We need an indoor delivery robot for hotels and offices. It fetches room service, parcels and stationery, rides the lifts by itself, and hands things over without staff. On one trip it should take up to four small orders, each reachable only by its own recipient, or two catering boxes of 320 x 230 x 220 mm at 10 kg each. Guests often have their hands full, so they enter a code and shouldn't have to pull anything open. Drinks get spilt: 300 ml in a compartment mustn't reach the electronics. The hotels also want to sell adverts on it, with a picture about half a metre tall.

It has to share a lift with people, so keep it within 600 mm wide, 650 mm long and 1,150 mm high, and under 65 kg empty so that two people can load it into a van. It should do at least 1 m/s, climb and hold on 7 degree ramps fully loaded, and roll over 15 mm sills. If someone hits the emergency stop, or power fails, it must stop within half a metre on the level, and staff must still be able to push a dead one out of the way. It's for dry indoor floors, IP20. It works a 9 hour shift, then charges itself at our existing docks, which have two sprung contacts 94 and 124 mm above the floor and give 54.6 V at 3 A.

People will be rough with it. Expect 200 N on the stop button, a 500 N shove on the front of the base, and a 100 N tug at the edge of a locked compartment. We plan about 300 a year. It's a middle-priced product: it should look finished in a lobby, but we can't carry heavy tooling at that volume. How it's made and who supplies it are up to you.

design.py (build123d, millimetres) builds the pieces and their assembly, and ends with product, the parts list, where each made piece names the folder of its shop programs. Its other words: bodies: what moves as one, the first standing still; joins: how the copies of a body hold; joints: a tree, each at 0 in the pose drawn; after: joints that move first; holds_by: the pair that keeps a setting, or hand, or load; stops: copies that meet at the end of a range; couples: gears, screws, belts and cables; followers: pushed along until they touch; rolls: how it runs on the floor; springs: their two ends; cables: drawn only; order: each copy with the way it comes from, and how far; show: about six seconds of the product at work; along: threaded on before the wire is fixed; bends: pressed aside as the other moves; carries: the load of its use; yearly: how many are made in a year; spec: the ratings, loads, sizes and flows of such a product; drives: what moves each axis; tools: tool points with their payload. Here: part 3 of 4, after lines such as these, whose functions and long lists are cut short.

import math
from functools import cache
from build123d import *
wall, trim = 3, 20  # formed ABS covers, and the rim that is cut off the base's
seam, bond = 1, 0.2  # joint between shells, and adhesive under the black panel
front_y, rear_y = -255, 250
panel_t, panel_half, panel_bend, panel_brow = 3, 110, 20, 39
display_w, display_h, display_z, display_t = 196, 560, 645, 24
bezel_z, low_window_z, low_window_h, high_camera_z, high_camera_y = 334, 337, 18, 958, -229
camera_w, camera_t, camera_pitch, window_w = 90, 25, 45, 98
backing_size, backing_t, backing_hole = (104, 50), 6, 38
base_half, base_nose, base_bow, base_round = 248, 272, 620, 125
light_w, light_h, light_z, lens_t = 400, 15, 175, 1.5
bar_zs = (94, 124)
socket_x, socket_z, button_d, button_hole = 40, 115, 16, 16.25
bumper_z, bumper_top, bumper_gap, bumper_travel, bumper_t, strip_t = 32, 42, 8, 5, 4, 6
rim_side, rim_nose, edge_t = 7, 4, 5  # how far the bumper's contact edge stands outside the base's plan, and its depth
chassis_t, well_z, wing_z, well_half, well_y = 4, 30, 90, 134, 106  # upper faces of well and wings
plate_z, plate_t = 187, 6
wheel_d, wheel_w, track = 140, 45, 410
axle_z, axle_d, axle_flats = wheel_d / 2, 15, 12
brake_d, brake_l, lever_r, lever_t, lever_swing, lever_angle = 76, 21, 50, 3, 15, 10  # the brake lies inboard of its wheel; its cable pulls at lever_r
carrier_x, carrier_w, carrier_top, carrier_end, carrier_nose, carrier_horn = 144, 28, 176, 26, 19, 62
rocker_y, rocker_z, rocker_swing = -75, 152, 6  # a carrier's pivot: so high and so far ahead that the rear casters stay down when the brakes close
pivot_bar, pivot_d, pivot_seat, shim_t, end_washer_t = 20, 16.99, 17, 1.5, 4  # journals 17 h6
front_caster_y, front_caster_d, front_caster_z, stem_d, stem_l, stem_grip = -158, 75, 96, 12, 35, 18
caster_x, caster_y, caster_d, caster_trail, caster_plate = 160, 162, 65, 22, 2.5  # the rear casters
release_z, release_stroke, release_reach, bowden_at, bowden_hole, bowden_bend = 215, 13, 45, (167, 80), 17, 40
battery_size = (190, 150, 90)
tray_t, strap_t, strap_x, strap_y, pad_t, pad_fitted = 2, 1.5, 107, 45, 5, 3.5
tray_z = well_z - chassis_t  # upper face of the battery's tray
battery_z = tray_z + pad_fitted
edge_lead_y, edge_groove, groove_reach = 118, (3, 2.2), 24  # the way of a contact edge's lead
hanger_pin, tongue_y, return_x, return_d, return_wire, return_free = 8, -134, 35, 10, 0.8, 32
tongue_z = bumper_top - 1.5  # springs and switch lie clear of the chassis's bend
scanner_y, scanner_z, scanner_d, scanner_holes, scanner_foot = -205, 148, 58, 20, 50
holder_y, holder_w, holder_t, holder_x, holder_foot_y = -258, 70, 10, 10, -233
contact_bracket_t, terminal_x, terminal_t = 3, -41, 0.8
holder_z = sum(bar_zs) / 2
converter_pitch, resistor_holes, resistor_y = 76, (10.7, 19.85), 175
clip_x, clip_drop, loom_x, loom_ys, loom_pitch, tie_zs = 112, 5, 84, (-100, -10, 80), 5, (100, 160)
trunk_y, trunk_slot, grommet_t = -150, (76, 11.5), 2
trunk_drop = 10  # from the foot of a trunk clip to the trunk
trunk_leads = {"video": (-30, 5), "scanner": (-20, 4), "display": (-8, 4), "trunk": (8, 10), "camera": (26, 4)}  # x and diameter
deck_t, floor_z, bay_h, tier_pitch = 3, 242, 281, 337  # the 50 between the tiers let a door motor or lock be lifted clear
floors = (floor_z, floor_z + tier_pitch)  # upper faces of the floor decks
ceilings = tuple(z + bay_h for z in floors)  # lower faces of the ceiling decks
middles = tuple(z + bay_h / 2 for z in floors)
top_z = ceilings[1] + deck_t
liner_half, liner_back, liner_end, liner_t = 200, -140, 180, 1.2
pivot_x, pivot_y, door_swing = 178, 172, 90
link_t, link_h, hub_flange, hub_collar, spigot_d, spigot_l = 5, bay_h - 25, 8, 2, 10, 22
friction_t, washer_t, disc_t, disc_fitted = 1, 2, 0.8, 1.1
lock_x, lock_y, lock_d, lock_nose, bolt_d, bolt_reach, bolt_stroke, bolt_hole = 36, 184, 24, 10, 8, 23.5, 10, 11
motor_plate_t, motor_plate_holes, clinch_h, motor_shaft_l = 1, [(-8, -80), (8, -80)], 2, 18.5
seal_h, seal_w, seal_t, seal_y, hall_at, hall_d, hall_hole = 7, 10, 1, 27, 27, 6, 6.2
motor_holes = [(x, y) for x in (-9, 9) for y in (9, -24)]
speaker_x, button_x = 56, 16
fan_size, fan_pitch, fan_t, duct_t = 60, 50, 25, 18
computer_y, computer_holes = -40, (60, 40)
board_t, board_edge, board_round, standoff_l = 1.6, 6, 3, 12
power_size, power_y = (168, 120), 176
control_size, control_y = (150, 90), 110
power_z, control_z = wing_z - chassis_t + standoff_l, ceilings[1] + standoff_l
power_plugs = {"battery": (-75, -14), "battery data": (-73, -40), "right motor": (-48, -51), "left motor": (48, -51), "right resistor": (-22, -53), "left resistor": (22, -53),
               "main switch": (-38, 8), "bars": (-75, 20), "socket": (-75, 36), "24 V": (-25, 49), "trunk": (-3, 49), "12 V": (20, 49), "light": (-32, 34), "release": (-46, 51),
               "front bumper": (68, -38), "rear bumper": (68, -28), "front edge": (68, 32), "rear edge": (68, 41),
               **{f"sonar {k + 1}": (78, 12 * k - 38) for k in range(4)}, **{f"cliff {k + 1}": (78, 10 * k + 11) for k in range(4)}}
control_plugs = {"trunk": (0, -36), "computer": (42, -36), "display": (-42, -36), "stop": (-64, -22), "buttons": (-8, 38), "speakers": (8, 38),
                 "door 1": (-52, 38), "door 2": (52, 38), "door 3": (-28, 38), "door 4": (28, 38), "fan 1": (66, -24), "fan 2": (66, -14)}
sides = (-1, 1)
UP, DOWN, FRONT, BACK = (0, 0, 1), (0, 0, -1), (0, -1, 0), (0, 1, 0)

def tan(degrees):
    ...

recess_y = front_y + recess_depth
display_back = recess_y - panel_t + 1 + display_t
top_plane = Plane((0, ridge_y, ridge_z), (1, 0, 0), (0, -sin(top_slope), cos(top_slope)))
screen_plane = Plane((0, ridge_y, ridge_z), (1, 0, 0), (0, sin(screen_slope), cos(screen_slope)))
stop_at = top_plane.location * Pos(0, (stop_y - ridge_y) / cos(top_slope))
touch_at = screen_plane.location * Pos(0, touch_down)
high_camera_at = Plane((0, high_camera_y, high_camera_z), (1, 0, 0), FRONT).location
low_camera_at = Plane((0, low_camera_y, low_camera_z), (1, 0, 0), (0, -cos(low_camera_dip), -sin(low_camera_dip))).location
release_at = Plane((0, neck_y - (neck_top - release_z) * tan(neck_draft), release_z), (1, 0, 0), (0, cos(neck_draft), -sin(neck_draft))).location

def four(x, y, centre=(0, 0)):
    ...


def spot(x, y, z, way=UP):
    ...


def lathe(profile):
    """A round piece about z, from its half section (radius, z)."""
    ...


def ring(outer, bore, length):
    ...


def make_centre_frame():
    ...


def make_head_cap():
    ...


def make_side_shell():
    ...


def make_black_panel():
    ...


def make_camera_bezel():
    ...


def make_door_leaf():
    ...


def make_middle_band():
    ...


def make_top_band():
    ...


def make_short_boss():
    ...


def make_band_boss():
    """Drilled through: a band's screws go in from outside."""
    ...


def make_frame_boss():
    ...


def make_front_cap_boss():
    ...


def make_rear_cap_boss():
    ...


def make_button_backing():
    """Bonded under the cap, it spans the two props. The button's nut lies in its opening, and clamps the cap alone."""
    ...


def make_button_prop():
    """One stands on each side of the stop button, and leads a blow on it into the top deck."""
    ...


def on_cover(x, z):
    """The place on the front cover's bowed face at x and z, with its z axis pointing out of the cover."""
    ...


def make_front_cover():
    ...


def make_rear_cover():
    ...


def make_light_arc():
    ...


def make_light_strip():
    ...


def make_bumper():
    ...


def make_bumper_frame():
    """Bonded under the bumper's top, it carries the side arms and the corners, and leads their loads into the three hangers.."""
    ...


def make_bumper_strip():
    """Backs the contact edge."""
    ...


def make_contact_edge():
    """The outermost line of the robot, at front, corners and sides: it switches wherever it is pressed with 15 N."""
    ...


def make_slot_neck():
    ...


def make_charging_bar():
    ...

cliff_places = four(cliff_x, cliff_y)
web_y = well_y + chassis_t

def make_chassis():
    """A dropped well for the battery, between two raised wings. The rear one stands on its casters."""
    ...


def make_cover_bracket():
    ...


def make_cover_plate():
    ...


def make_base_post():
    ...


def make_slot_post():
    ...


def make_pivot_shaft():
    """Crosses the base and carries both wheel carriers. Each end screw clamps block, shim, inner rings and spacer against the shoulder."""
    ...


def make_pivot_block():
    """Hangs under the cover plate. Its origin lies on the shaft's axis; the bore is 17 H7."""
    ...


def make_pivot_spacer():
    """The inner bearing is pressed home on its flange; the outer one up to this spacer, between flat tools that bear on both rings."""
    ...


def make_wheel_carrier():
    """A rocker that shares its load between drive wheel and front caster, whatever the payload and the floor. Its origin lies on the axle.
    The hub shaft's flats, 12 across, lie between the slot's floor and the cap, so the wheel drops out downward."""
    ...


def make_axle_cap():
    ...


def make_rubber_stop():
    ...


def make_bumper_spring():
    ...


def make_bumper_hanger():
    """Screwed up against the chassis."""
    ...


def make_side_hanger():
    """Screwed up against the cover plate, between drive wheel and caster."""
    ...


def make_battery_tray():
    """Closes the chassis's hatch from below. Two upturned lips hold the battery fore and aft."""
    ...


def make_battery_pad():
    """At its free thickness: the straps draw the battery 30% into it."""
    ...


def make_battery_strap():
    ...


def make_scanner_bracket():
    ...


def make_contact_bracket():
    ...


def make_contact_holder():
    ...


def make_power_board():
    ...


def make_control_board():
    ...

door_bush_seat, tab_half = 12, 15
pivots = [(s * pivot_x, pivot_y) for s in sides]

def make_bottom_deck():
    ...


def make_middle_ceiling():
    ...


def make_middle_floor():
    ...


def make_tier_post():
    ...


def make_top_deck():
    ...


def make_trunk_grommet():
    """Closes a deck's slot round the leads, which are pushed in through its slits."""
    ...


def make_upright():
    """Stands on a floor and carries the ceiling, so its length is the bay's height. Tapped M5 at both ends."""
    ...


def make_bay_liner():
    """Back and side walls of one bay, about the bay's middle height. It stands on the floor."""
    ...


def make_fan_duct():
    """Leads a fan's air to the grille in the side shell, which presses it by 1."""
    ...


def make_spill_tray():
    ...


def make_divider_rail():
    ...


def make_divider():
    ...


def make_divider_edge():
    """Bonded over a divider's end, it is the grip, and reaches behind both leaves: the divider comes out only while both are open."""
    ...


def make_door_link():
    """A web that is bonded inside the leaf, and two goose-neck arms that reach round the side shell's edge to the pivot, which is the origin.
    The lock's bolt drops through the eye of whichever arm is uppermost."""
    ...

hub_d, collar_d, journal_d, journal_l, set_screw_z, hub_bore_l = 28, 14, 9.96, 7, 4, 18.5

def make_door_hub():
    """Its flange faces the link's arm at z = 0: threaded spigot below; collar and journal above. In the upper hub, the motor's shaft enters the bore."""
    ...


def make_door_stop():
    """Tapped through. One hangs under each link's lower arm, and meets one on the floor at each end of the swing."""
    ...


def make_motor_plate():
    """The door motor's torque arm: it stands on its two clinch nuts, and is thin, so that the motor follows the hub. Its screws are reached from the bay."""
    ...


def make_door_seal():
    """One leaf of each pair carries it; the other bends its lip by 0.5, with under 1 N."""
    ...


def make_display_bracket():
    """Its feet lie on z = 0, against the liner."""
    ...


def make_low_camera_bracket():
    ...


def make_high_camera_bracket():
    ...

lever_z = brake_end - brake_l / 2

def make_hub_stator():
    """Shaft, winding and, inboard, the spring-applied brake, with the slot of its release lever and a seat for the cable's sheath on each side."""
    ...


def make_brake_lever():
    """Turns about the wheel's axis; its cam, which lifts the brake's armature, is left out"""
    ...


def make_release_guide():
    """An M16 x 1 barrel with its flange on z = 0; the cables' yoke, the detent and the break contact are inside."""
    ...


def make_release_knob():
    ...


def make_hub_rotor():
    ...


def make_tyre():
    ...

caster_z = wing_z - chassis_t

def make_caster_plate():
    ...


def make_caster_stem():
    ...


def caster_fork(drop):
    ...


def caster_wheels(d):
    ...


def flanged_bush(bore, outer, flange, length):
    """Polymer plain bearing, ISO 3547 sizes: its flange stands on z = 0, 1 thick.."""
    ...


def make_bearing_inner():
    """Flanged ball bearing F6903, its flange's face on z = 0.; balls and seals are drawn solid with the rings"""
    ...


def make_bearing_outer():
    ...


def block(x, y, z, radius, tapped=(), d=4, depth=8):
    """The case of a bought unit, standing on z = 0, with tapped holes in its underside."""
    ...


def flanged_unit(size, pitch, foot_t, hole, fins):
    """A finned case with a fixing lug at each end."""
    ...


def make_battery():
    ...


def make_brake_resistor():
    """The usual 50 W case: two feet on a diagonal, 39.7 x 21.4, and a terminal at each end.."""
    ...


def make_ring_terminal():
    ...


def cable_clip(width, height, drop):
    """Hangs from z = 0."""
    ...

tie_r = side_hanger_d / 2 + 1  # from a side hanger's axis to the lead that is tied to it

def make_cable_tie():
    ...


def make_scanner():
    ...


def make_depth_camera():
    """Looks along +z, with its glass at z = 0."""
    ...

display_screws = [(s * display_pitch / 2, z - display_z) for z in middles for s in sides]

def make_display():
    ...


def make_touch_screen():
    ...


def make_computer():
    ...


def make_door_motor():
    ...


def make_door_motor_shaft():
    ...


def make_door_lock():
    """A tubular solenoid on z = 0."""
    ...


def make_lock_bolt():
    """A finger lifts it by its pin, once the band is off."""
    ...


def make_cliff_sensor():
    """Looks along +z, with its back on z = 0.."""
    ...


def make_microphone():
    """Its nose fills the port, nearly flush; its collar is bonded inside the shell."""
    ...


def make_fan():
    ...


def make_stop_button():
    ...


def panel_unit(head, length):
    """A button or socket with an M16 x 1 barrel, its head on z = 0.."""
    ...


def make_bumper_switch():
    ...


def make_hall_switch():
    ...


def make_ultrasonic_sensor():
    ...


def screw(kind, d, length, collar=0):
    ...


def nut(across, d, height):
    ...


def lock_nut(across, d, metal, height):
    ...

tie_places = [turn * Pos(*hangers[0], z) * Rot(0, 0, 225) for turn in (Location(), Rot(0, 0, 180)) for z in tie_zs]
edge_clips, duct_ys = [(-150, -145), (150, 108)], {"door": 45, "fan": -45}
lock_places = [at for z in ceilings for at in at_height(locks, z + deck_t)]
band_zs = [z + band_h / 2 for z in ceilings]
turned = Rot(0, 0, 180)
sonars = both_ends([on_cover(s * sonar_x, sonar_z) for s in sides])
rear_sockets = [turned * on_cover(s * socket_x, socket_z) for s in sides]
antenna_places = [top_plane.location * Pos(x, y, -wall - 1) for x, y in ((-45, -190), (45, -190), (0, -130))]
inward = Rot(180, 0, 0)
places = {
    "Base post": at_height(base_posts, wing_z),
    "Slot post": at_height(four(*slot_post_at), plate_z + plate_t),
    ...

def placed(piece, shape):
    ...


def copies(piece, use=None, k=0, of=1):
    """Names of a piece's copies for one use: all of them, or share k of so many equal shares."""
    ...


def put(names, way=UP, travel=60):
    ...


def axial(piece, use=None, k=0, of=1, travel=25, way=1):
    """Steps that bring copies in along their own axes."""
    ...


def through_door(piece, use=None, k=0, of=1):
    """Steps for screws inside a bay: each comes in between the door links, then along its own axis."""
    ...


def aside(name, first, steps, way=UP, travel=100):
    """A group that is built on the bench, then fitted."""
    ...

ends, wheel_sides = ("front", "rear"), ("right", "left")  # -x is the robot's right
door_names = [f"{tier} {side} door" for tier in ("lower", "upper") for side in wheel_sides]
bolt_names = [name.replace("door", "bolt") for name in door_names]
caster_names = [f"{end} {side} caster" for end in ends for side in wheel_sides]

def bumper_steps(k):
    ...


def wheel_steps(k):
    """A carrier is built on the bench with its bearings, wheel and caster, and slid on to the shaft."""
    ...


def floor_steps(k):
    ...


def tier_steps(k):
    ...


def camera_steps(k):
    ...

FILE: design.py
def assembly_order():
    return [
        {"put": ["Chassis-1"]}, *axial("Standoff", "power", way=-1), *axial("Cliff sensor"), *axial("Screw M3x6", "cliff"),
        put(copies("Base post")), *axial("Screw M6x16", "base post"), *bumper_steps(0), *bumper_steps(1),
        *[put([f"Caster {part}-{n}" for part in ("plate", "fork", "wheels")], DOWN, 90) for n in (1, 2)], *axial("Screw M5x16", "caster"), *axial("Caster nut"),
        put(["Converter 24 V-1", "Converter 12 V-1"]), *axial("Screw M4x8", "converter"),
        put("Power board-1"), *axial("Screw M3x6", "power board"),
        *aside("contacts", "Contact holder-1", [*axial("Charging bar"), *axial("Screw M4x16"), *axial("Ring terminal"), *axial("Screw M4x6", "terminal"),
                                                put("Contact bracket-1", BACK), *axial("Screw M4x12")]),
        *axial("Screw M4x8", "contact foot"),
        *aside("scanner", "Scanner bracket-1", [put("Scanner-1"), *axial("Screw M3x6", "scanner")]), *axial("Screw M4x8", "scanner"),
        *aside("battery", "Battery tray-1", [*axial("Strap stud", way=-1), *[put(name, UP, 110) for name in ("Battery pad-1", "Battery-1", copies("Battery strap"))], *axial("Strap nut")], DOWN, 110),
        *axial("Screw M4x6", "hatch"),
        *[{"group": f"cover bracket {k + 1}", "steps": [{"put": [f"Cover bracket-{k + 1}"]}, *axial("Clinch nut", "cover", k, 4)]} for k in range(4)],
        {"group": "pivot", "steps": [{"put": ["Pivot shaft-1"]}, *[put(name, (s, 0, 0)) for s, name in zip(sides, copies("Pivot block"))]]},
        # The cover plate comes down with the running gear under it; the side hangers' pins enter the bumpers' slots.
        *aside("cover plate", "Cover plate-1", [
            put(copies("Slot post")), *axial("Countersunk screw M6x20", "slot post"),
            put(["Trunk grommet-3", *copies("Cable clip", "base"), *copies("Loom clip"), *copies("Trunk clip", "base"), *copies("Cable bush"), *copies("Brake resistor")], DOWN), *axial("Screw M3x8"),
            *[put(f"@cover bracket {k + 1}", DOWN) for k in range(4)], *axial("Screw M4x8", "cover bracket"),
            put("@pivot", DOWN), *axial("Countersunk screw M6x20", "block"), *wheel_steps(0), *wheel_steps(1),
            put(copies("Side hanger"), DOWN), *axial("Countersunk screw M6x20", "hanger"), *[put(copies("Cable tie")[k::2], DOWN, 140) for k in (1, 0)]], UP, 240),
        *axial("Countersunk screw M6x20", "post"), *axial("Hanger washer", "side"), *axial("Screw M4x8", "side hanger"),
        *aside("neck", "Slot neck-1", [put(["Release guide-1", "Release knob-1"], Plane(release_at).z_dir), *axial("Panel nut", "release", travel=45)]), *axial("Screw M4x8", "neck"),
        *aside("front cover", "Front cover-1", [put("Light arc-1", BACK), put("Light strip-1", BACK), *axial("Ultrasonic sensor", None, 0, 2),
                                                *axial("Panel nut", "front", travel=35)], FRONT, 290),
        *axial("Screw M4x10", "front"),
        *aside("bottom deck", "Bottom deck-1", [*axial("Clinch nut", "low camera"), put("Trunk grommet-1", DOWN), *floor_steps(0)]), *axial("Screw M6x16", "body"),
        *tier_steps(0), *aside("middle floor", "Middle floor-1", floor_steps(1)), *axial("Screw M6x16", "tier head"), *tier_steps(1),
        put("Control board-1"), *axial("Screw M3x6", "control board"), *camera_steps(0), *camera_steps(1),
        *[{"group": f"display bracket {k + 1}", "steps": [{"put": [f"Display bracket-{k + 1}"]}, *axial("Clinch nut", "display", k, 2)]} for k in (0, 1)],
        *aside("display", "Display-1", [put("@display bracket 1", BACK), put("@display bracket 2", BACK), *axial("Screw M4x8", "display")], FRONT), *through_door("Screw M4x8", "display foot"),
        # The centre frame's bosses are bonded into their pockets on the bench, with their free ends on a flat plate.
        *aside("centre frame", "Centre frame-1", [put(copies("Frame boss"), BACK), put("Black panel-1", FRONT), put("Camera bezel-1", FRONT)], FRONT, 150), *through_door("Tapping screw", "frame"),
        *[step for k in (0, 1) for step in aside(f"side {k + 1}", f"Side shell-{k + 1}", [
            put(copies("Short boss", None, k, 2), (-sides[k], 0, 0)), *axial("Microphone", None, k, 2, way=-1)], (sides[k], 0, 0))], *through_door("Tapping screw", "side"),
        *aside("head", "Head cap-1", [put("Button backing-1", DOWN), put(copies("Front cap boss") + copies("Rear cap boss") + copies("Button prop"), DOWN), *axial("Antenna", way=-1), put("Touch screen-1", screen_plane.z_dir),
                                      put("Stop button-1", top_plane.z_dir), put("Stop button nut-1", -top_plane.z_dir)], UP, 170), *through_door("Tapping screw", "cap"),
        *[step for k in (1, 2) for step in aside(f"divider {k}", f"Divider-{k}", [put(f"Divider edge-{k}", BACK)], BACK, 380)],
        # Each leaf is bonded to its shut link while it stands on 2 mm shims, so the gaps don't depend on the link's bends.
        *[step for k in (0, 1) for step in aside(f"sealed leaf {k + 1}", f"Door leaf-{2 * k + 1}", axial("Door seal", None, k, 2), BACK)], put(copies("Door leaf")[1::2], BACK, 100),
        # The battery is plugged in last, at the open back of the base, where the fuses also lie.
        *aside("rear cover", "Rear cover-1", [*axial("Ultrasonic sensor", None, 1, 2), put("Main switch-1", Plane(rear_sockets[0]).z_dir),
                                              put("Charging socket-1", Plane(rear_sockets[1]).z_dir), *axial("Panel nut", "rear", travel=35)], BACK, 290),
        *axial("Screw M4x10", "rear")]


# ---------------------------------------------------------------- harness
def cable(d, route, finish="black rubber", start=(), end="frame", bend=None):
    """A cable along the corners of route, each rounded to bend, or to four diameters. Its first points are on the bodies in start, its last on end, the rest on the frame."""
    route = [Vector(p) for p in route]
    ways = [(b - a).normalized() for a, b in zip(route, route[1:])]
    through = [(route[0], ways[0])]
    for corner, a, b in zip(route[1:], ways, ways[1:]):
        back = (bend or 4 * d) * tan(a.get_angle(b) / 2)
        through += [(corner - a * back, a), (corner + b * back, b)]
    through.append((route[-1], ways[-1]))
    bodies = [*start, *["frame"] * (len(through) - len(start) - 1), end]
    return {"d": d, "finish": finish, "through": [[body, [round(v, 1) for v in p], [round(v, 3) for v in way]] for body, (p, way) in zip(bodies, through)]}


def to_power(plug, z):
    """The last two corners of a route: over a plug of the power board at height z, and down into it."""
    x, y = power_plugs[plug]
    return [(x, y + power_y, z), (x, y + power_y, power_z + board_t)]


def to_control(plug, z):
    x, y = control_plugs[plug]
    return [(x, y + control_y, z), (x, y + control_y, control_z + board_t)]


def riser(lead, below, above, finish="black rubber"):
    """A lead that rises behind the display, through its hole in the grommets. An x of None is that hole's."""
    x, d = trunk_leads[lead]
    route = [*below, (x, trunk_y, below[-1][2]), (x, trunk_y, above[0][2]), *above]
    return cable(d, [(x if p[0] is None else p[0], *p[1:]) for p in route], finish)


def behind(at, *depths):
    """Points on the axis behind a unit that sits in a cover."""
    return [(at * Pos(0, 0, -depth)).position for depth in depths]


def loom(s, lane):
    """The way of one lead from the front of the base to the back, through the three clips on that side."""
    return [(s * (loom_x + lane * loom_pitch), y, plate_z - clip_drop) for y in (loom_ys[0] - 22, loom_ys[-1] + 22)]


def edge_lead(k):
    """Leaves the contact edge's underside, lies in the bumper's groove, has a slack bend for the bumper's travel, is tied up a side hanger and clipped under the cover plate."""
    s, (x, y), top = sides[k], edge_clips[k], plate_z - clip_drop
    tied = (tie_places[2 * k] * Pos(tie_r, 0)).position
    groove = [(s * reach, s * edge_lead_y, bumper_top - 1) for reach in (base_half + rim_side - edge_t / 2, base_half - groove_reach + 2)]
    rise = [(*groove[1][:2], 58), (tied.X + s * 8, tied.Y, 72), (tied.X, tied.Y, 88), (tied.X, tied.Y, 170)]
    way = [(s * 205, -125, 172), (x - 35, y, top), (s * (loom_x + 2 * loom_pitch), y, top), loom(s, 2)[1]] if s < 0 else [(tied.X - 10, y + 12, top), (x + 25, y, top), (x - 25, y, top), (76, 135, 168)]
    return cable(2, [*groove, *rise, *way, *to_power(f"{ends[k]} edge", 166)], "yellow rubber", [f"{ends[k]} bumper"] * 3)

def harness():
    battery_top, computer_top, computer_front, computer_back = battery_z + battery_size[2], top_z + 52, computer_y - 55, computer_y + 55
    motor_end, clip_z, lever_x, resistor_z = pivot_y - 73, plate_z - clip_drop, track / 2 + lever_z, plate_z - 7.4
    release_tail = lambda x: (release_at * Pos(x, 0, -40)).position
    base = [
        cable(7, [(-28, 15, battery_top), (-28, 15, 160), *to_power("battery", 160)], "red rubber"),
        cable(3, [(-45, 15, battery_top), (-45, 15, 145), *to_power("battery data", 145)], "grey rubber"),
        *[cable(6, [(s * carrier_x, 0, axle_z), (s * 104, 0, axle_z), (s * clip_x, -25, 135), (s * clip_x, 5, clip_z), (s * clip_x, 70, clip_z), (s * 104, 110, 156), *to_power(f"{side} motor", 156)],
                start=[f"{side} carrier"] * 2) for s, side in zip(sides, wheel_sides)],
        *[cable(2.5, [(s * caster_x, resistor_y + j * 36, resistor_z), (s * caster_x, resistor_y + j * 48, resistor_z), (s * caster_x, resistor_y + j * 48, 142 + 2 * j),
                      (s * 120, 136 + 2 * j, 142 + 2 * j), *to_power(f"{side} resistor", 142 + 2 * j)], "white rubber") for s, side in zip(sides, wheel_sides) for j in sides],
        *[cable(5, [(s * caster_x, caster_y + 22, 116), (s * caster_x, caster_y + 22, 152), *to_power(plug, 152)], "red rubber") for s, plug in zip(sides, ("24 V", "12 V"))],
        *[cable(3, [(terminal_x - 12, holder_y + 2.2, z), (-x, holder_y + 2.2, z), (-x, -215, 135), (-loom_x - lane * loom_pitch, -160, clip_z), loom(-1, lane)[1], *to_power("bars", 170 + 4 * lane)], finish)
          for z, x, lane, finish in zip(bar_zs, (82, 73), (-1, -2), ("black rubber", "red rubber"))],
        *[cable(4, [*behind(at, 20, 38), behind(at, 38)[0] + (5, 0, 50), (x, 150, 164), *to_power(plug, 164)]) for at, x, plug in zip(rear_sockets, (24, -40), ("main switch", "socket"))],
        cable(3, [(0, 17 - web_y, tongue_z + 4), (0, 17 - web_y, 128), (40, -93, 140), (loom_x - 2 * loom_pitch, rocker_y - 14, clip_z), loom(1, -2)[1], *to_power("front bumper", 150)], "grey rubber"),
        cable(3, [(0, web_y - 17, tongue_z + 4), (0, web_y - 17, 132), (60, 110, 132), *to_power("rear bumper", 132)], "grey rubber"),
        edge_lead(0), edge_lead(1),
        *[cable(2.5, [(x, y + j * 6, caster_z - 5), (x, y + j * 17, caster_z - 5), (x, y + j * 17, 108),
                      *[(1.2 * x, -225, 150), (math.copysign(loom_x, x), -175, clip_z), loom(sides[k % 2], 0)[1]] * (j < 0), *[(x, 240, 142)] * (j > 0),
                      *to_power(f"cliff {k + 1}", 158 - 14 * (j > 0))], "blue rubber") for k, (x, y) in enumerate(cliff_places) for j in [sides[k // 2]]],
        *[cable(3, [*behind(at, 18, 34), (s * (loom_x + loom_pitch), -170, clip_z), loom(s, 1)[1], *to_power(f"sonar {k + 1}", 174)], "blue rubber") for k, (s, at) in enumerate(zip(sides, sonars))],
        *[cable(3, [*behind(at, 18, 40), (0.6 * at.position.X, 195, 172), *to_power(f"sonar {k + 3}", 172)], "blue rubber") for k, at in enumerate(sonars[2:])],
        cable(3, [*behind(on_cover(100, light_z), 3.5, 40), (loom_x - loom_pitch, -160, clip_z), loom(1, -1)[1], *to_power("light", 170)], "white rubber"),
        # The release knob's two Bowden cables, which slide in their bushes as the carriers rock, and the lead of its break contact.
        *[cable(5, [(s * lever_x, -2, axle_z + lever_r), (s * lever_x, bowden_at[1], axle_z + lever_r), (s * lever_x, bowden_at[1], release_z), (s * 3, bowden_at[1], release_z), release_tail(s * 3)],
                "grey rubber", [f"{side} brake lever", f"{side} carrier"], "release knob", bowden_bend) for s, side in zip(sides, wheel_sides)],
        cable(2.5, [(release_at * Pos(-7, 0, -32)).position, (2 - bowden_at[0], 100, release_z), (2 - bowden_at[0], bowden_at[1] + 4.5, release_z - 4), (2 - bowden_at[0], bowden_at[1] + 4.5, 166),
                    (-88, 140, 166), *to_power("release", 166)], "yellow rubber")]
    low_eye, eye = [(at * Pos(camera_w / 2, 0, -camera_t / 2)).position for at in (low_camera_at, high_camera_at)]
    trunk = [
        riser("trunk", [*to_power("trunk", plate_z - trunk_drop)[::-1], (None, 130, plate_z - trunk_drop), (None, 40, plate_z - trunk_drop), (None, -20, 134)], to_control("trunk", 960)),
        riser("scanner", [(None, scanner_y + 28, 160)], [(None, computer_front, 890)], "blue rubber"),
        riser("camera", [tuple(low_eye), (68, low_eye.Y, low_eye.Z), (68, -192, low_eye.Z)], [(None, computer_front, 890)]),
        riser("video", [(None, display_back, 820)], [(None, computer_front, 898)]),
        riser("display", [(None, display_back, 800)], [(-42, -60, 945), *to_control("display", 945)], "red rubber")]
    # Each lead of the head cap has a loop of 200 or more, and those of the top band one of 100, so that both can be held clear while they are plugged.
    head = [
        cable(4, [eye, eye + (25, 0, 0), (70, -150, 890), (70, computer_front, 890)]),
        cable(5, [*behind(touch_at * Pos(-25, -40), 14, 45), (-40, 70, 972), (-80, -60, 972), (-128, -60, 950), (-128, 70, 930), (-25, 66, 912), (-25, computer_back, 898)]),
        cable(4, [(42, computer_back, 892), (42, 34, 892), (42, 36, 945), *to_control("computer", 945)], "red rubber"),
        cable(4, [*behind(stop_at, 42, 62), (126, -140, 938), (126, -40, 950), (60, -20, 955), (-82, -75, 940), (-82, 40, 938), *to_control("stop", 938)], "yellow rubber"),
        *[cable(1.5, [*behind(at, 0, 14), (x, 90, 985), (x + 12, 90, 970), (x + 12, y, 965), (x + 12, y, computer_top)])
          for at in antenna_places for x, y in [(0.7 * at.position.X + 8, at.position.Y + 30)]],
        *[cable(2, [*behind(at, wall + 5, 22), (s * 196, s * 150, 908), (s * 150, s * 60 - 20, 908), (s * 110, computer_y, 888), (s * 75, computer_y, 888)], "grey rubber")
          for s, at in zip(sides, places["Microphone"])],
        *[cable(2.5, [(s * x, y, band_zs[1]), (s * x, 204, band_zs[1]), (s * (x + 2), 197, 920), (s * (x + 60), 150, 935), (s * (x + 40), 120, 935), *to_control(plug, 935)], "grey rubber")
          for s in sides for x, y, plug in ((button_x, rear_y - 20, "buttons"), (speaker_x, rear_y - wall - 14, "speakers"))],
        *[cable(3, [(liner_half + 8, 0, z + fan_size / 2), (liner_half + 8, 0, z + 55), (liner_half + clip_drop, y, z + 85), (liner_half + clip_drop, y, 905), (140 + y / 4, y, 905), (135 + y / 4, 75, 915),
                    *to_control(f"fan {k + 1}", 915)]) for k, (z, y) in enumerate(zip(middles, (duct_ys["fan"], 12)))]]
    doors = []
    for k, at in enumerate(places["Door motor"]):
        s, z = sides[k % 2], at.position.Z + 13
        x, y = s * (liner_half + clip_drop), duct_ys["door"]
        rise = [(s * pivot_x, 80, z), (s * 165, y, z), (x, y, z), (x, y, 900), (s * 150, 55, 900)] if k < 2 else [(s * pivot_x, 72, z), (s * 130, 72, z)]
        doors.append(cable(4, [(s * pivot_x, motor_end, z), *rise, (s * 95, 100 + 25 * (k < 2), 925), *to_control(f"door {k + 1}", 925)], "grey rubber"))
        doors += [cable(2, [(s * (pivot_x - hall_at), y, z - 14), (s * (pivot_x - hall_at), y, z + 3), (s * (pivot_x - 32), motor_end + 5, z), (s * (pivot_x - 10), motor_end + 5, z)])
                  for y in (pivot_y - hall_at, pivot_y + hall_at)]
        doors.append(cable(2, [(s * (lock_x + lock_d / 2), lock_y, z - 10), (s * 110, lock_y, z - 10), (s * 135, motor_end + 2, z), (s * (pivot_x - 10), motor_end + 2, z)]))
    return base + trunk + head + doors


if __name__ == "__main__":
    assembly = Compound(children=[
        Location() * make_chassis(),  # Chassis-1
        Pos(0, 0, plate_z) * make_cover_plate(),  # Cover plate-1
        *placed("Base post", make_base_post()),  # Base post
        *placed("Slot post", make_slot_post()),  # Slot post
        spot(0, rocker_y, rocker_z, (1, 0, 0)) * make_pivot_shaft(),  # Pivot shaft-1
        *placed("Pivot block", make_pivot_block()),  # Pivot block
        *placed("Pivot shim", ring(24, 17.1, shim_t)),  # Pivot shim
        *placed("Pivot spacer", make_pivot_spacer()),  # Pivot spacer
        *placed("Pivot washer", ring(21, 8.4, end_washer_t)),  # Pivot washer
        *placed("Bearing inner ring", make_bearing_inner()),  # Bearing inner ring
        *placed("Bearing outer ring", make_bearing_outer()),  # Bearing outer ring
        *placed("Wheel carrier", make_wheel_carrier()),  # Wheel carrier
        *placed("Axle cap", make_axle_cap()),  # Axle cap
        *placed("Rubber stop", make_rubber_stop()),  # Rubber stop
        *placed("Hub motor stator", make_hub_stator()),  # Hub motor stator
        *placed("Hub motor rotor", make_hub_rotor()),  # Hub motor rotor
        *placed("Tyre", make_tyre()),  # Tyre
        *placed("Brake lever", make_brake_lever()),  # Brake lever
        release_at * make_release_guide(),  # Release guide-1
        release_at * make_release_knob(),  # Release knob-1
        *placed("Caster stem", make_caster_stem()),  # Caster stem
        *placed("Front caster fork", caster_fork(front_caster_z - front_caster_d / 2)),  # Front caster fork
        *placed("Front caster wheels", caster_wheels(front_caster_d)),  # Front caster wheels
        *placed("Stem nut", lock_nut(18, stem_d, 10.8, 14.4)),  # Stem nut
        *placed("Caster plate", make_caster_plate()),  # Caster plate
        *placed("Caster fork", caster_fork(caster_z - caster_d / 2)),  # Caster fork
        *placed("Caster wheels", caster_wheels(caster_d)),  # Caster wheels
        Pos(0, 0, tray_z - tray_t) * make_battery_tray(),  # Battery tray-1
        Pos(0, 0, tray_z) * make_battery_pad(),  # Battery pad-1
        Pos(0, 0, battery_z) * make_battery(),  # Battery-1
        *placed("Battery strap", make_battery_strap()),  # Battery strap
        *placed("Strap stud", lathe([(0, 0), (2, 0), (2, 9.5), (1.55, 10), (0, 10)])),  # Strap stud
        *placed("Strap nut", lock_nut(7, 4, 3.2, 5)),  # Strap nut
        *placed("Caster nut", lock_nut(8, 5, 4.7, 6.2)),  # Caster nut
        *placed("Cable clip", cable_clip(6, 6, clip_drop)),  # Cable clip
        *placed("Loom clip", cable_clip(5 * loom_pitch, 6, clip_drop)),  # Loom clip
        *placed("Trunk clip", cable_clip(10, 10, trunk_drop)),  # Trunk clip
        *placed("Cable tie", make_cable_tie()),  # Cable tie
        *placed("Cable bush", flanged_bush(14, bowden_hole, 20, plate_t + 1)),  # Cable bush
        Pos(-caster_x, caster_y, wing_z) * flanged_unit((54, 62, 26), converter_pitch, 3, 4.5, 7),  # Converter 24 V-1
        Pos(caster_x, caster_y, wing_z) * flanged_unit((54, 62, 26), converter_pitch, 3, 4.5, 7),  # Converter 12 V-1
        *placed("Brake resistor", make_brake_resistor()),  # Brake resistor
        Pos(0, power_y, power_z) * make_power_board(),  # Power board-1
        Pos(0, scanner_y, wing_z) * make_scanner_bracket(),  # Scanner bracket-1
        Pos(0, scanner_y, scanner_z) * make_scanner(),  # Scanner-1
        Location() * make_contact_bracket(),  # Contact bracket-1
        Plane((0, holder_y + holder_t, holder_z), (1, 0, 0), FRONT).location * make_contact_holder(),  # Contact holder-1
        *placed("Charging bar", make_charging_bar()),  # Charging bar
        *placed("Ring terminal", make_ring_terminal()),  # Ring terminal
        *placed("Bumper", make_bumper()),  # Bumper
        *placed("Bumper frame", make_bumper_frame()),  # Bumper frame
        *placed("Bumper strip", make_bumper_strip()),  # Bumper strip
        *placed("Contact edge", make_contact_edge()),  # Contact edge
        *placed("Cliff sensor", make_cliff_sensor()),  # Cliff sensor
        *placed("Bumper hanger", make_bumper_hanger()),  # Bumper hanger
        *placed("Side hanger", make_side_hanger()),  # Side hanger
        *placed("Hanger washer", ring(16, 4.3, 1)),  # Hanger washer
        *placed("Bumper spring", make_bumper_spring()),  # Bumper spring
        *placed("Bumper switch", make_bumper_switch()),  # Bumper switch
        *placed("Switch nut", nut(13, 8, 6.8)),  # Switch nut
        *placed("Switch plunger", lathe([(0, 0), (1.5, 0), (2, 0.5), (2, 20), (0, 20)])),  # Switch plunger
        Location() * make_front_cover(),  # Front cover-1
        turned * make_rear_cover(),  # Rear cover-1
        *placed("Cover bracket", make_cover_bracket()),  # Cover bracket
        Location() * make_light_arc(),  # Light arc-1
        Location() * make_light_strip(),  # Light strip-1
        *placed("Ultrasonic sensor", make_ultrasonic_sensor()),  # Ultrasonic sensor
        rear_sockets[0] * panel_unit(3, 20),  # Main switch-1
        rear_sockets[1] * panel_unit(-6, 20),  # Charging socket-1
        Location() * make_slot_neck(),  # Slot neck-1
        Pos(0, 0, floor_z - deck_t) * make_bottom_deck(),  # Bottom deck-1
        Pos(0, 0, ceilings[0]) * make_middle_ceiling(),  # Middle ceiling-1
        Pos(0, 0, floors[1] - deck_t) * make_middle_floor(),  # Middle floor-1
        Pos(0, 0, ceilings[1]) * make_top_deck(),  # Top deck-1
        *placed("Trunk grommet", make_trunk_grommet()),  # Trunk grommet
        *placed("Upright", make_upright()),  # Upright
        *placed("Tier post", make_tier_post()),  # Tier post
        *placed("Bay liner", make_bay_liner()),  # Bay liner
        *placed("Bay fan", make_fan()),  # Bay fan
        *placed("Fan duct", make_fan_duct()),  # Fan duct
        *placed("Spill tray", make_spill_tray()),  # Spill tray
        *placed("Tray stop", lathe([(0, 0), (5, 0), (5, -4), (4, -5), (0, -5)])),  # Tray stop
        *placed("Divider rail", make_divider_rail()),  # Divider rail
        *placed("Divider", make_divider()),  # Divider
        *placed("Divider edge", make_divider_edge()),  # Divider edge
        *placed("Door leaf", make_door_leaf()),  # Door leaf
        *placed("Door link", make_door_link()),  # Door link
        *placed("Door seal", make_door_seal()),  # Door seal
        *placed("Door hub", make_door_hub()),  # Door hub
        *placed("Friction washer", ring(hub_d, spigot_d + 0.2, friction_t)),  # Friction washer
        *placed("Hub washer", ring(20, 10.5, washer_t)),  # Hub washer
        *placed("Disc spring", lathe([(10, 0), (10, disc_t), (5.1, disc_fitted), (5.1, disc_fitted - disc_t)])),  # Disc spring
        *placed("Hub nut", lock_nut(16, spigot_d, 8.4, 11.4)),  # Hub nut
        *placed("Door stop", make_door_stop()),  # Door stop
        *placed("Motor plate", make_motor_plate()),  # Motor plate
        *placed("Door bush", flanged_bush(10.04, door_bush_seat, 18, 5)),  # Door bush
        *placed("Door motor", make_door_motor()),  # Door motor
        *placed("Door motor shaft", make_door_motor_shaft()),  # Door motor shaft
        *placed("Door lock", make_door_lock()),  # Door lock
        *placed("Lock bolt", make_lock_bolt()),  # Lock bolt
        *placed("Door magnet", lathe([(0, 0), (3, 0), (3, 3), (0, 3)])),  # Door magnet
        *placed("Hall switch", make_hall_switch()),  # Hall switch
        *placed("Hall nut", nut(10, hall_d, 5.2)),  # Hall nut
        Pos(0, 0, band_zs[0]) * make_middle_band(),  # Middle band-1
        Pos(0, 0, band_zs[1]) * make_top_band(),  # Top band-1
        *placed("Side shell", make_side_shell()),  # Side shell
        *placed("Microphone", make_microphone()),  # Microphone
        Location() * make_centre_frame(),  # Centre frame-1
        Location() * make_black_panel(),  # Black panel-1
        Plane((0, recess_y - bond - panel_t, bezel_z), (1, 0, 0), FRONT).location * make_camera_bezel(),  # Camera bezel-1
        Location() * make_head_cap(),  # Head cap-1
        *placed("Short boss", make_short_boss()),  # Short boss
        *placed("Band boss", make_band_boss()),  # Band boss
        *placed("Frame boss", make_frame_boss()),  # Frame boss
        *placed("Front cap boss", make_front_cap_boss()),  # Front cap boss
        *placed("Rear cap boss", make_rear_cap_boss()),  # Rear cap boss
        stop_at * Pos(0, 0, -wall - backing_t) * make_button_backing(),  # Button backing-1
        *placed("Button prop", make_button_prop()),  # Button prop
        Plane((0, display_back, display_z), (1, 0, 0), FRONT).location * make_display(),  # Display-1
        *placed("Display bracket", make_display_bracket()),  # Display bracket
        *placed("Depth camera", make_depth_camera()),  # Depth camera
        Location() * make_low_camera_bracket(),  # Low camera bracket-1
        Location() * make_high_camera_bracket(),  # High camera bracket-1
        Pos(0, computer_y, top_z) * make_computer(),  # Computer-1
        Pos(0, control_y, control_z) * make_control_board(),  # Control board-1
        touch_at * make_touch_screen(),  # Touch screen-1
        stop_at * make_stop_button(),  # Stop button-1
        stop_at * Pos(0, 0, -wall) * inward * nut(27, 22, 6),  # Stop button nut-1
        *placed("Push button", panel_unit(2.5, 20)),  # Push button
        *placed("Speaker", block(40, 20, 14, 5)),  # Speaker
        *placed("Antenna", block(60, 16, 1, 2)),  # Antenna
        *placed("Panel nut", nut(19, 16, 3)),  # Panel nut
        *placed("Standoff", ring(4.2, 3, standoff_l)),  # Standoff
        *placed("Clinch nut", lathe([(2, -0.9), (2.7, -0.9), (2.7, 0), (3.95, 0), (3.95, clinch_h), (2, clinch_h)])),  # Clinch nut
        *placed("Screw M3x6", screw("button", 3, 6)),  # Screw M3x6
        *placed("Screw M3x8", screw("button", 3, 8)),  # Screw M3x8
        *placed("Screw M4x6", screw("button", 4, 6)),  # Screw M4x6
        *placed("Screw M4x8", screw("button", 4, 8)),  # Screw M4x8
        *placed("Screw M4x10", screw("button", 4, 10)),  # Screw M4x10
        *placed("Screw M4x12", screw("button", 4, 12)),  # Screw M4x12
        *placed("Screw M4x16", screw("button", 4, 16)),  # Screw M4x16
        *placed("Screw M5x10", screw("button", 5, 10)),  # Screw M5x10
        *placed("Screw M5x16", screw("button", 5, 16)),  # Screw M5x16
        *placed("Screw M6x16", screw("button", 6, 16)),  # Screw M6x16
        *placed("Cap screw M4x6", screw("cap", 4, 6)),  # Cap screw M4x6
        *placed("Cap screw M6x25", screw("cap", 6, 25)),  # Cap screw M6x25
        *placed("Screw M8x20", screw("button", 8, 20)),  # Screw M8x20
        *placed("Band screw", screw("button", 4, 50)),  # Band screw
        *placed("Countersunk screw M6x20", screw("countersunk", 6, 20)),  # Countersunk screw M6x20
        *placed("Set screw", lathe([(0, -10), (1.55, -10), (2, -9.5), (2, 0), (1.1, 0), (1.1, -3), (0, -3)])),  # Set screw
        *placed("Tapping screw", screw("tapping", 4.2, 16, 10.6)),  # Tapping screw
    ])


# ---------------------------------------------------------------- the product
def made(material, finish, *names):
    return {name: {"folder": name.lower().replace(" ", "_"), "material": material, "finish": finish} for name in names}


def bought(name, finish, grams, material=None, threads=None):
    return {"bought": name, "finish": finish, "grams": grams, **({"material": material} if material else {}), **({"threads": threads} if threads else {})}


def tapped(points, d, pitch, start, end):
    return [{"male": False, "d": d, "pitch": pitch, "from": [x, y, start], "to": [x, y, end]} for x, y in points]


def barrel(d, pitch, length):
    return [{"male": True, "d": d, "pitch": pitch, "from": [0, 0, 0], "to": [0, 0, -length]}]


def joined(pieces, others, how):
    return [[a, b, how] for a, b in zip(pieces, others if isinstance(others, list) else [others] * len(pieces))]


def twice(names):
    return [name for name in names for _ in sides]


grey, dark = "#595c60 paint", "#303236 paint"
hub_motor = "hub servo motor 140 mm, 48 V 5.5 A, 8.5 N m, with drive, encoder, two sealed ball bearings and spring-applied brake 5 N m, 24 V 11 W, with release lever"
release = "pull control M16 with detent, twin Bowden cable, 13 mm stroke, and break contact 24 V 1 A"
bearing = "flanged ball bearing F6903-2RS, 17 x 30 x 7"
front_caster = "twin-wheel swivel caster 75 mm, 50 kg, M12 x 35 stem, ball race, polyurethane tread"
caster = "twin-wheel swivel caster 65 mm, 40 kg, ball race, polyurethane tread"
gearmotor = "worm gear motor 4632, 24 V 6 W, 600:1, 8 rpm, with Hall encoder"
plunger_switch = "sprung plunger switch M8, 24 V 0.1 A, 6 mm travel"
solenoid_bolt = "solenoid bolt M16, 24 V 6 W, 8 mm bolt, 10 mm stroke, locked by its spring, with hand release pin"
caster_treads, caster_bodies = copies("Front caster wheels") + copies("Caster wheels"), [f"{side} carrier" for side in wheel_sides] + ["frame"] * 2
ceiling_decks, floor_decks = ["Middle ceiling-1", "Top deck-1"], ["Bottom deck-1", "Middle floor-1"]

product = {
    "name": "Indoor delivery robot",
    "yearly": 300,
    "pieces": {
        **made("ABS", grey, "Centre frame", "Head cap", "Side shell", "Front cover", "Rear cover", "Door leaf", "Middle band", "Top band"),
        **made("ABS", dark, "Bumper"),
        **made("ABS", "black plastic", "Slot neck"),
        **made("ABS", "light grey plastic", "Short boss", "Band boss", "Frame boss", "Front cap boss", "Rear cap boss", "Button backing", "Button prop", "Divider", "Divider edge", "Spill tray"),
        **made("PVC", "light grey plastic", "Divider rail"),
        **made("acrylic", "#08060a plastic", "Black panel"),
        **made("acrylic", "#7fd4ff plastic", "Light arc"),
        **made("acetal (POM)", "black plastic", "Contact holder"),
        **made("rubber NBR", "black rubber", "Rubber stop", "Bumper strip", "Trunk grommet"),
        **made("rubber EPDM", "black rubber", "Door seal"),
        **made("foam", "black foam", "Fan duct", "Battery pad"),
        **made("mild steel S235", "black paint", "Chassis"),
        **made("mild steel S235", "zinc steel", "Bumper frame"),
        **made("steel DC01", "white paint", "Bay liner"),
        **made("steel DC01", "zinc steel", "Battery tray", "Battery strap", "Scanner bracket", "Contact bracket", "Motor plate", "Display bracket",
               "Low camera bracket", "High camera bracket", "Cover bracket"),
        **made("stainless steel 304", "stainless steel", "Camera bezel"),
        **made("stainless steel 303", "stainless steel", "Door hub"),
        **made("steel C45", "blackened steel", "Pivot shaft"),
        **made("spring steel", "blackened steel", "Bumper spring"),
        **made("brass C360", "nickel", "Charging bar"),
        **made("aluminium 5052-H32", "aluminium", "Cover plate", "Bottom deck", "Middle ceiling", "Middle floor", "Top deck", "Door link"),
        **made("aluminium 6061-T6", "aluminium", "Base post", "Slot post", "Tier post", "Wheel carrier", "Axle cap", "Pivot block", "Pivot spacer", "Bumper hanger", "Side hanger", "Door stop"),
        **made("aluminium 6063-T6", "aluminium", "Upright"),
        **made("FR4", "green plastic", "Power board", "Control board"),
        "Hub motor stator": bought(hub_motor, "steel", 2100), "Hub motor rotor": bought(hub_motor, "aluminium", 1200),
        "Tyre": bought(hub_motor, "black rubber", 250), "Brake lever": bought(hub_motor, "zinc steel", 10),
        "Release guide": bought(release, "nickel", 40, threads=barrel(button_d, 1, 12)), "Release knob": bought(release, "#e8c020 plastic", 25),
        "Caster stem": bought(front_caster, "zinc steel", 130, threads=[{"male": True, "d": stem_d, "pitch": 1.75, "from": [0, 0, 0], "to": [0, 0, stem_l]}]),
        "Front caster fork": bought(front_caster, "black plastic", 130), "Front caster wheels": bought(front_caster, "grey plastic", 220),
        "Caster plate": bought(caster, "zinc steel", 160), "Caster fork": bought(caster, "black plastic", 120), "Caster wheels": bought(caster, "grey plastic", 170),
        "Bearing inner ring": bought(bearing, "steel", 8, "steel"), "Bearing outer ring": bought(bearing, "steel", 11, "steel"),
        "Pivot shim": bought("support washer DIN 988 SS 17 x 24 x 1.5", "steel", 2.6, "steel"), "Pivot washer": bought("thick washer DIN 7349 8.4 x 21 x 4", "zinc steel", 9, "steel"),
        "Door bush": bought("flanged polymer plain bearing 10 x 12 x 5", "dark grey plastic", 0.4, "PA6"),
        "Battery": bought("lithium-ion battery pack 48 V 16 Ah, 40 A peak, with protection board, thermistor, charge switch and CAN gauge", "blue plastic", 4800),
        "Converter 24 V": bought("DC converter 48 V to 24 V 4 A", "aluminium", 190),
        "Converter 12 V": bought("DC converter 48 V to 12 V 8 A", "aluminium", 190),
        "Brake resistor": bought("braking resistor 20 ohm 50 W, aluminium case", "gold", 35),
        "Scanner": bought("laser scanner 25 m, 12 V 3 W", "#0a0c28 plastic", 200, threads=tapped(four(scanner_holes, scanner_holes - 2), 3, 0.5, 0, 6)),
        "Depth camera": bought("stereo depth camera, USB 5 V 2 W", "black plastic", 75, threads=tapped([(s * camera_pitch / 2, 0) for s in sides], 3, 0.5, -camera_t, 6 - camera_t)),
        "Ultrasonic sensor": bought("ultrasonic sensor M16, 5 V, pulse-width output", "#6c6f73 plastic", 8, threads=barrel(button_d, 1, 12)),
        "Cliff sensor": bought("infrared drop-off sensor, 5 V, switching output", "black plastic", 4),
        "Contact edge": bought("miniature safety edge 6 x 5, 900 long, self-adhesive, 15 N, with 8k2 end resistor and bottom outlet", "black rubber", 25, "rubber"),
        "Microphone": bought("microphone capsule 8 mm in a rubber boot, 3 V", "black plastic", 2),
        "Door lock": bought(solenoid_bolt, "zinc steel", 85, threads=barrel(button_d, 1, lock_nose)), "Lock bolt": bought(solenoid_bolt, "steel", 14),
        "Bumper switch": bought(plunger_switch, "nickel", 10, threads=barrel(8, 1.25, 20)), "Switch plunger": bought(plunger_switch, "steel", 2),
        "Light strip": bought("addressable LED strip 48 V 3 W, self-adhesive", "white plastic", 20),
        "Main switch": bought("latching push switch 16 mm, 60 V 5 A", "black plastic", 15, threads=barrel(button_d, 1, 12)),
        "Charging socket": bought("charging socket GX16, 60 V 5 A", "nickel", 12, threads=barrel(button_d, 1, 12)),
        "Push button": bought("push button 16 mm, 24 V 1 A", "stainless steel", 12, threads=barrel(button_d, 1, 12)),
        "Panel nut": bought("panel nut M16 x 1", "nickel", 2, threads=tapped([(0, 0)], button_d, 1, 0, 3)),
        "Stop button": bought("emergency stop button 22 mm, two break contacts, 60 V 2 A", "#e8262a plastic", 45, threads=barrel(22, 1.5, 16)),
        "Stop button nut": bought("panel nut M22 x 1.5", "black plastic", 3, threads=tapped([(0, 0)], 22, 1.5, 0, 6)),
        "Display": bought("bar display 24 inch with cover glass and face camera, 12 V 20 W", "#100c12 plastic", 2900, threads=tapped(display_screws, 4, 0.7, 0, 8)),
        "Touch screen": bought("touch screen 10.1 inch, 12 V 5 W", "#10141c plastic", 520),
        "Computer": bought("fanless navigation computer with inertial unit and radios, 12 V 15 W", "dark grey paint", 1100, threads=tapped(four(*computer_holes), 4, 0.7, 0, 8)),
        "Speaker": bought("boxed speaker 40 x 20, 8 ohm 2 W", "black plastic", 12),
        "Antenna": bought("self-adhesive antenna 60 x 16", "black plastic", 2),
        "Bay fan": bought("fan 60 x 25, 24 V 1 W", "black plastic", 55),
        "Door motor": bought(gearmotor, "zinc steel", 165, threads=tapped(motor_holes, 3, 0.5, 0, 6.5)), "Door motor shaft": bought(gearmotor, "steel", 7),
        "Hall switch": bought("Hall switch with M6 barrel, 5 V", "nickel", 2, threads=barrel(hall_d, 1, 10)),
        "Door magnet": {"bought": "MAGNET 6x3"},
        "Hanger washer": bought("penny washer 4.3 x 16 x 1", "zinc steel", 1.4, "steel"),
        "Friction washer": bought("friction washer 28 x 10.2 x 1, clutch lining", "brown plastic", 1),
        "Disc spring": bought("disc spring DIN 2093 B 20, 20 x 10.2 x 0.8, free height 1.35", "blackened steel", 2, "spring steel"),
        "Ring terminal": bought("crimp ring terminal M4, 15 A", "nickel", 1, "copper"),
        "Cable clip": bought("self-adhesive cable clip 6 mm", "black plastic", 1, "PA6"),
        "Loom clip": bought("self-adhesive flat cable clip 25 x 6", "black plastic", 2, "PA6"), "Trunk clip": bought("self-adhesive cable clip 10 mm", "black plastic", 2, "PA6"),
        "Cable tie": bought("cable tie 100 x 3.6", "black plastic", 0.4, "PA6"), "Cable bush": bought("snap-in cable bush 17 x 14", "black plastic", 1, "PA6"),
        "Hub nut": {"bought": "ISO7040 M10"}, "Hub washer": {"bought": "ISO7089 M10"}, "Caster nut": {"bought": "ISO7040 M5"}, "Strap nut": {"bought": "ISO10511 M4"},
        "Strap stud": {"bought": "STUD M4x10"}, "Hall nut": {"bought": "ISO4032 M6"}, "Switch nut": {"bought": "ISO4032 M8"},
        "Stem nut": {"bought": "ISO7040 M12"}, "Tray stop": {"bought": "FOOT 10x5"}, "Standoff": {"bought": "STANDOFF M3x12"}, "Clinch nut": {"bought": "CLINCH M4"},
        # Set screws, and machine screws that have no lock nut, carry a thread-locking patch, which their names leave out
        "Set screw": {"bought": "ISO4026 M4x10"}, "Countersunk screw M6x20": {"bought": "ISO10642 M6x20"},
        "Tapping screw": bought("collar-head tapping screw DIN 968 4.2 x 16", "zinc steel", 2.3, "steel", barrel(4.2, -1.4, 16)),
        "Band screw": bought("button-head security screw M4 x 50, hexagon socket with pin", "blackened steel", 5, "steel", barrel(4, 0.7, 50)),
        **{f"Screw {size}": {"bought": f"ISO7380 {size}"} for size in ("M3x6", "M3x8", "M4x6", "M4x8", "M4x10", "M4x12", "M4x16", "M5x10", "M5x16", "M6x16", "M8x20")},
        **{f"Cap screw {size}": {"bought": f"ISO4762 {size}"} for size in ("M4x6", "M6x25")},
    },
    "bodies": {
        "frame": ["Chassis-1"],
        **{f"{side} carrier": [name for piece in ("Wheel carrier", "Axle cap", "Cap screw M6x25", "Bearing outer ring", "Hub motor stator", "Rubber stop", "Caster stem", "Stem nut")
                               for name in copies(piece, k=k, of=2)] for k, side in enumerate(wheel_sides)},
        **{f"{side} wheel": [f"Hub motor rotor-{k + 1}", f"Tyre-{k + 1}"] for k, side in enumerate(wheel_sides)},
        **{f"{side} brake lever": [f"Brake lever-{k + 1}"] for k, side in enumerate(wheel_sides)}, "release knob": ["Release knob-1"],
        **{f"{name} fork": [copy] for name, copy in zip(caster_names, copies("Front caster fork") + copies("Caster fork"))},
        **{f"{name} wheels": [copy] for name, copy in zip(caster_names, caster_treads)},
        **{f"{end} bumper": [f"{piece}-{k + 1}" for piece in ("Bumper", "Bumper frame", "Bumper strip", "Contact edge")] for k, end in enumerate(ends)},
        **{f"{end} plunger": [f"Switch plunger-{k + 1}"] for k, end in enumerate(ends)},
        **{name: [f"Lock bolt-{k + 1}"] for k, name in enumerate(bolt_names)},
        **{name: [copy for piece in (("Door leaf",), ("Door link",), ("Door hub", "top"), ("Door hub", "bottom"), ("Set screw",), ("Friction washer",),
                                     ("Hub washer", "top"), ("Hub washer", "bottom"), ("Disc spring",), ("Hub nut", "top"), ("Hub nut", "bottom"), ("Door stop", "link"), ("Screw M5x10", "link stop"),
                                     ("Door magnet",), ("Door motor shaft",)) for copy in copies(*piece, k=k, of=4)] + [f"Door seal-{k // 2 + 1}"] * (k % 2 == 0) for k, name in enumerate(door_names)},
    },
    "joins": [
        *joined(copies("Clinch nut", "liner"), twice(twice([deck for pair in zip(floor_decks, ceiling_decks) for deck in pair])), "press"),
        *joined(copies("Clinch nut", "cover"), copies("Cover bracket"), "press"),
        *joined(copies("Standoff", "power"), "Chassis-1", "press"), *joined(copies("Standoff", "control") + copies("Clinch nut", "high camera"), "Top deck-1", "press"),
        *joined(copies("Clinch nut", "low camera"), "Bottom deck-1", "press"), *joined(copies("Clinch nut", "display"), twice(copies("Display bracket")), "press"),
        *joined(copies("Door bush"), twice(floor_decks + ceiling_decks), "press"), *joined(copies("Clinch nut", "band"), twice(ceiling_decks), "press"),
        *joined(copies("Bearing outer ring"), twice(copies("Wheel carrier")), "press"), *joined(copies("Cable bush"), "Cover plate-1", "press"),
        *joined(copies("Cable tie"), twice(copies("Side hanger")[::2]), "tie"),
        *joined(copies("Clinch nut", "motor"), twice(copies("Motor plate")), "press"), *joined(copies("Strap stud"), "Battery tray-1", "press"),
        # Bumper frames: elastic polyurethane adhesive on primed faces. Its line of 0.5, held by spacer beads, comes out of the hangers' float and is left out
        *joined(copies("Bumper frame"), copies("Bumper"), "glue"),
        # Light arc and door magnets: two-part acrylic adhesive.
        ["Light arc-1", "Front cover-1", "glue"], *joined(copies("Door magnet"), copies("Door link"), "glue"),

        # ABS on ABS: solvent cement.
        *joined(copies("Divider edge"), copies("Divider"), "glue"), *joined(copies("Frame boss"), "Centre frame-1", "glue"),
        *joined(copies("Short boss"), twice(twice(copies("Side shell"))), "glue"), *joined(copies("Band boss"), twice(["Middle band-1", "Top band-1"]), "glue"),
        *joined(copies("Front cap boss") + copies("Rear cap boss") + ["Button backing-1"], "Head cap-1", "glue"), *joined(copies("Button prop"), "Button backing-1", "glue"),
        # All the rest: adhesive tape, whose thickness is left out
        *joined(copies("Rubber stop"), twice(copies("Wheel carrier")), "glue"), *joined(copies("Contact edge"), copies("Bumper strip"), "glue"),
        *joined(copies("Fan duct"), copies("Bay fan"), "glue"), *joined(copies("Microphone"), copies("Side shell"), "glue"),
        *joined(copies("Trunk grommet"), ["Bottom deck-1", "Top deck-1", "Cover plate-1"], "glue"),
        *joined(copies("Cable clip", "base") + copies("Loom clip") + copies("Trunk clip", "base"), "Cover plate-1", "glue"),
        *joined(copies("Cable clip", "liner"), "Bay liner-2", "glue"), *joined(copies("Trunk clip", "liner"), copies("Bay liner"), "glue"),
        *joined(copies("Bumper strip"), copies("Bumper"), "glue"), ["Battery pad-1", "Battery tray-1", "glue"], ["Light strip-1", "Light arc-1", "glue"],
        ["Black panel-1", "Centre frame-1", "glue"], ["Camera bezel-1", "Black panel-1", "glue"], *joined(copies("Antenna") + ["Touch screen-1"], "Head cap-1", "glue"),
        *joined(copies("Speaker"), "Top band-1", "glue"), *joined(copies("Divider rail"), floor_decks + ceiling_decks, "glue"),
        *joined(copies("Door leaf"), copies("Door link"), "glue"), *joined(copies("Door seal"), copies("Door leaf")[::2], "glue"),
        *[join for k in (0, 1) for join in joined(copies("Tray stop", None, k, 2), floor_decks[k], "glue")],
        *joined(copies("Spill tray"), twice(floor_decks), "rests"), *joined(copies("Divider"), copies("Divider rail", "floor"), "rests"),
    ],
    "joints": [
        # A carrier rocks only where the floor is uneven under it; on a flat floor it stays at 0. Positive lowers its front caster.
        *[{"name": f"{side} suspension", "type": "hinge", "on": "frame", "moves": f"{side} carrier", "at": [s * carrier_x, rocker_y, rocker_z], "axis": [1, 0, 0],
           "range": [-rocker_swing, rocker_swing], "holds_by": "load"} for s, side in zip(sides, wheel_sides)],
        {"name": "brake release", "type": "slide", "on": "frame", "moves": "release knob", "at": list(release_at.position), "axis": list(Plane(release_at).z_dir), "range": [0, release_stroke],
         "holds_by": ["Release guide-1", "Release knob-1"]},
        *[{"name": f"{side} brake lever", "type": "hinge", "on": f"{side} carrier", "moves": f"{side} brake lever", "at": [s * (track / 2 + lever_z), 0, axle_z], "axis": [-1, 0, 0], "range": [0, lever_swing]}
          for s, side in zip(sides, wheel_sides)],
        *[{"name": f"{side} wheel", "type": "hinge", "on": f"{side} carrier", "moves": f"{side} wheel", "at": [s * track / 2, 0, axle_z], "axis": [1, 0, 0]} for s, side in zip(sides, wheel_sides)],
        *[{"name": f"{name} swivel", "type": "hinge", "on": body, "moves": f"{name} fork", "at": list(at.position), "axis": UP}
          for name, body, at in zip(caster_names, caster_bodies, places["Front caster fork"] + places["Caster fork"])],
        *[{"name": f"{name} wheel", "type": "hinge", "on": f"{name} fork", "moves": f"{name} wheels", "at": list(at.position), "axis": [1, 0, 0]}
          for name, at in zip(caster_names, places["Front caster wheels"] + places["Caster wheels"])],
        *[{"name": f"{end} {part}", "type": "slide", "on": "frame", "moves": f"{end} {part}", "at": [0, -s * tongue_y, tongue_z], "axis": [0, -s, 0], "range": [0, bumper_travel]}
          for s, end in zip(sides, ends) for part in ("bumper", "plunger")],
        *[{"name": name, "type": "hinge", "on": "frame", "moves": name, "at": [*pivots[k % 2], middles[k // 2]], "axis": [0, 0, -sides[k % 2]], "range": [0, door_swing],
           "after": {bolt_names[k]: bolt_stroke}} for k, name in enumerate(door_names)],
        *[{"name": name, "type": "slide", "on": "frame", "moves": name, "at": list(at.position), "axis": UP, "range": [0, bolt_stroke]} for name, at in zip(bolt_names, lock_places)],
    ],
    "stops": [
        *[{"joint": f"{side} suspension", "at": j * rocker_swing, "between": [stop, "Cover plate-1"]} for k, side in enumerate(wheel_sides) for j, stop in zip(sides, copies("Rubber stop", None, k, 2))],
        *[{"joint": "brake release", "at": at, "between": ["Release knob-1", "Release guide-1"]} for at in (0, release_stroke)],
        *[{"joint": f"{end} bumper", "at": at, "between": [f"Bumper frame-{k + 1}", f"Bumper hanger-{k + 1}"]} for k, end in enumerate(ends) for at in (0, bumper_travel)],
        *[{"joint": name, "at": at, "between": [f"Lock bolt-{k + 1}", f"Door lock-{k + 1}"]} for k, name in enumerate(bolt_names) for at in (0, bolt_stroke)],
        *[{"joint": name, "at": at, "between": [copies("Door stop", "link")[k], stop]} for k, name in enumerate(door_names) for at, stop in zip((0, door_swing), copies("Door stop", "floor", k, 4))],
    ],
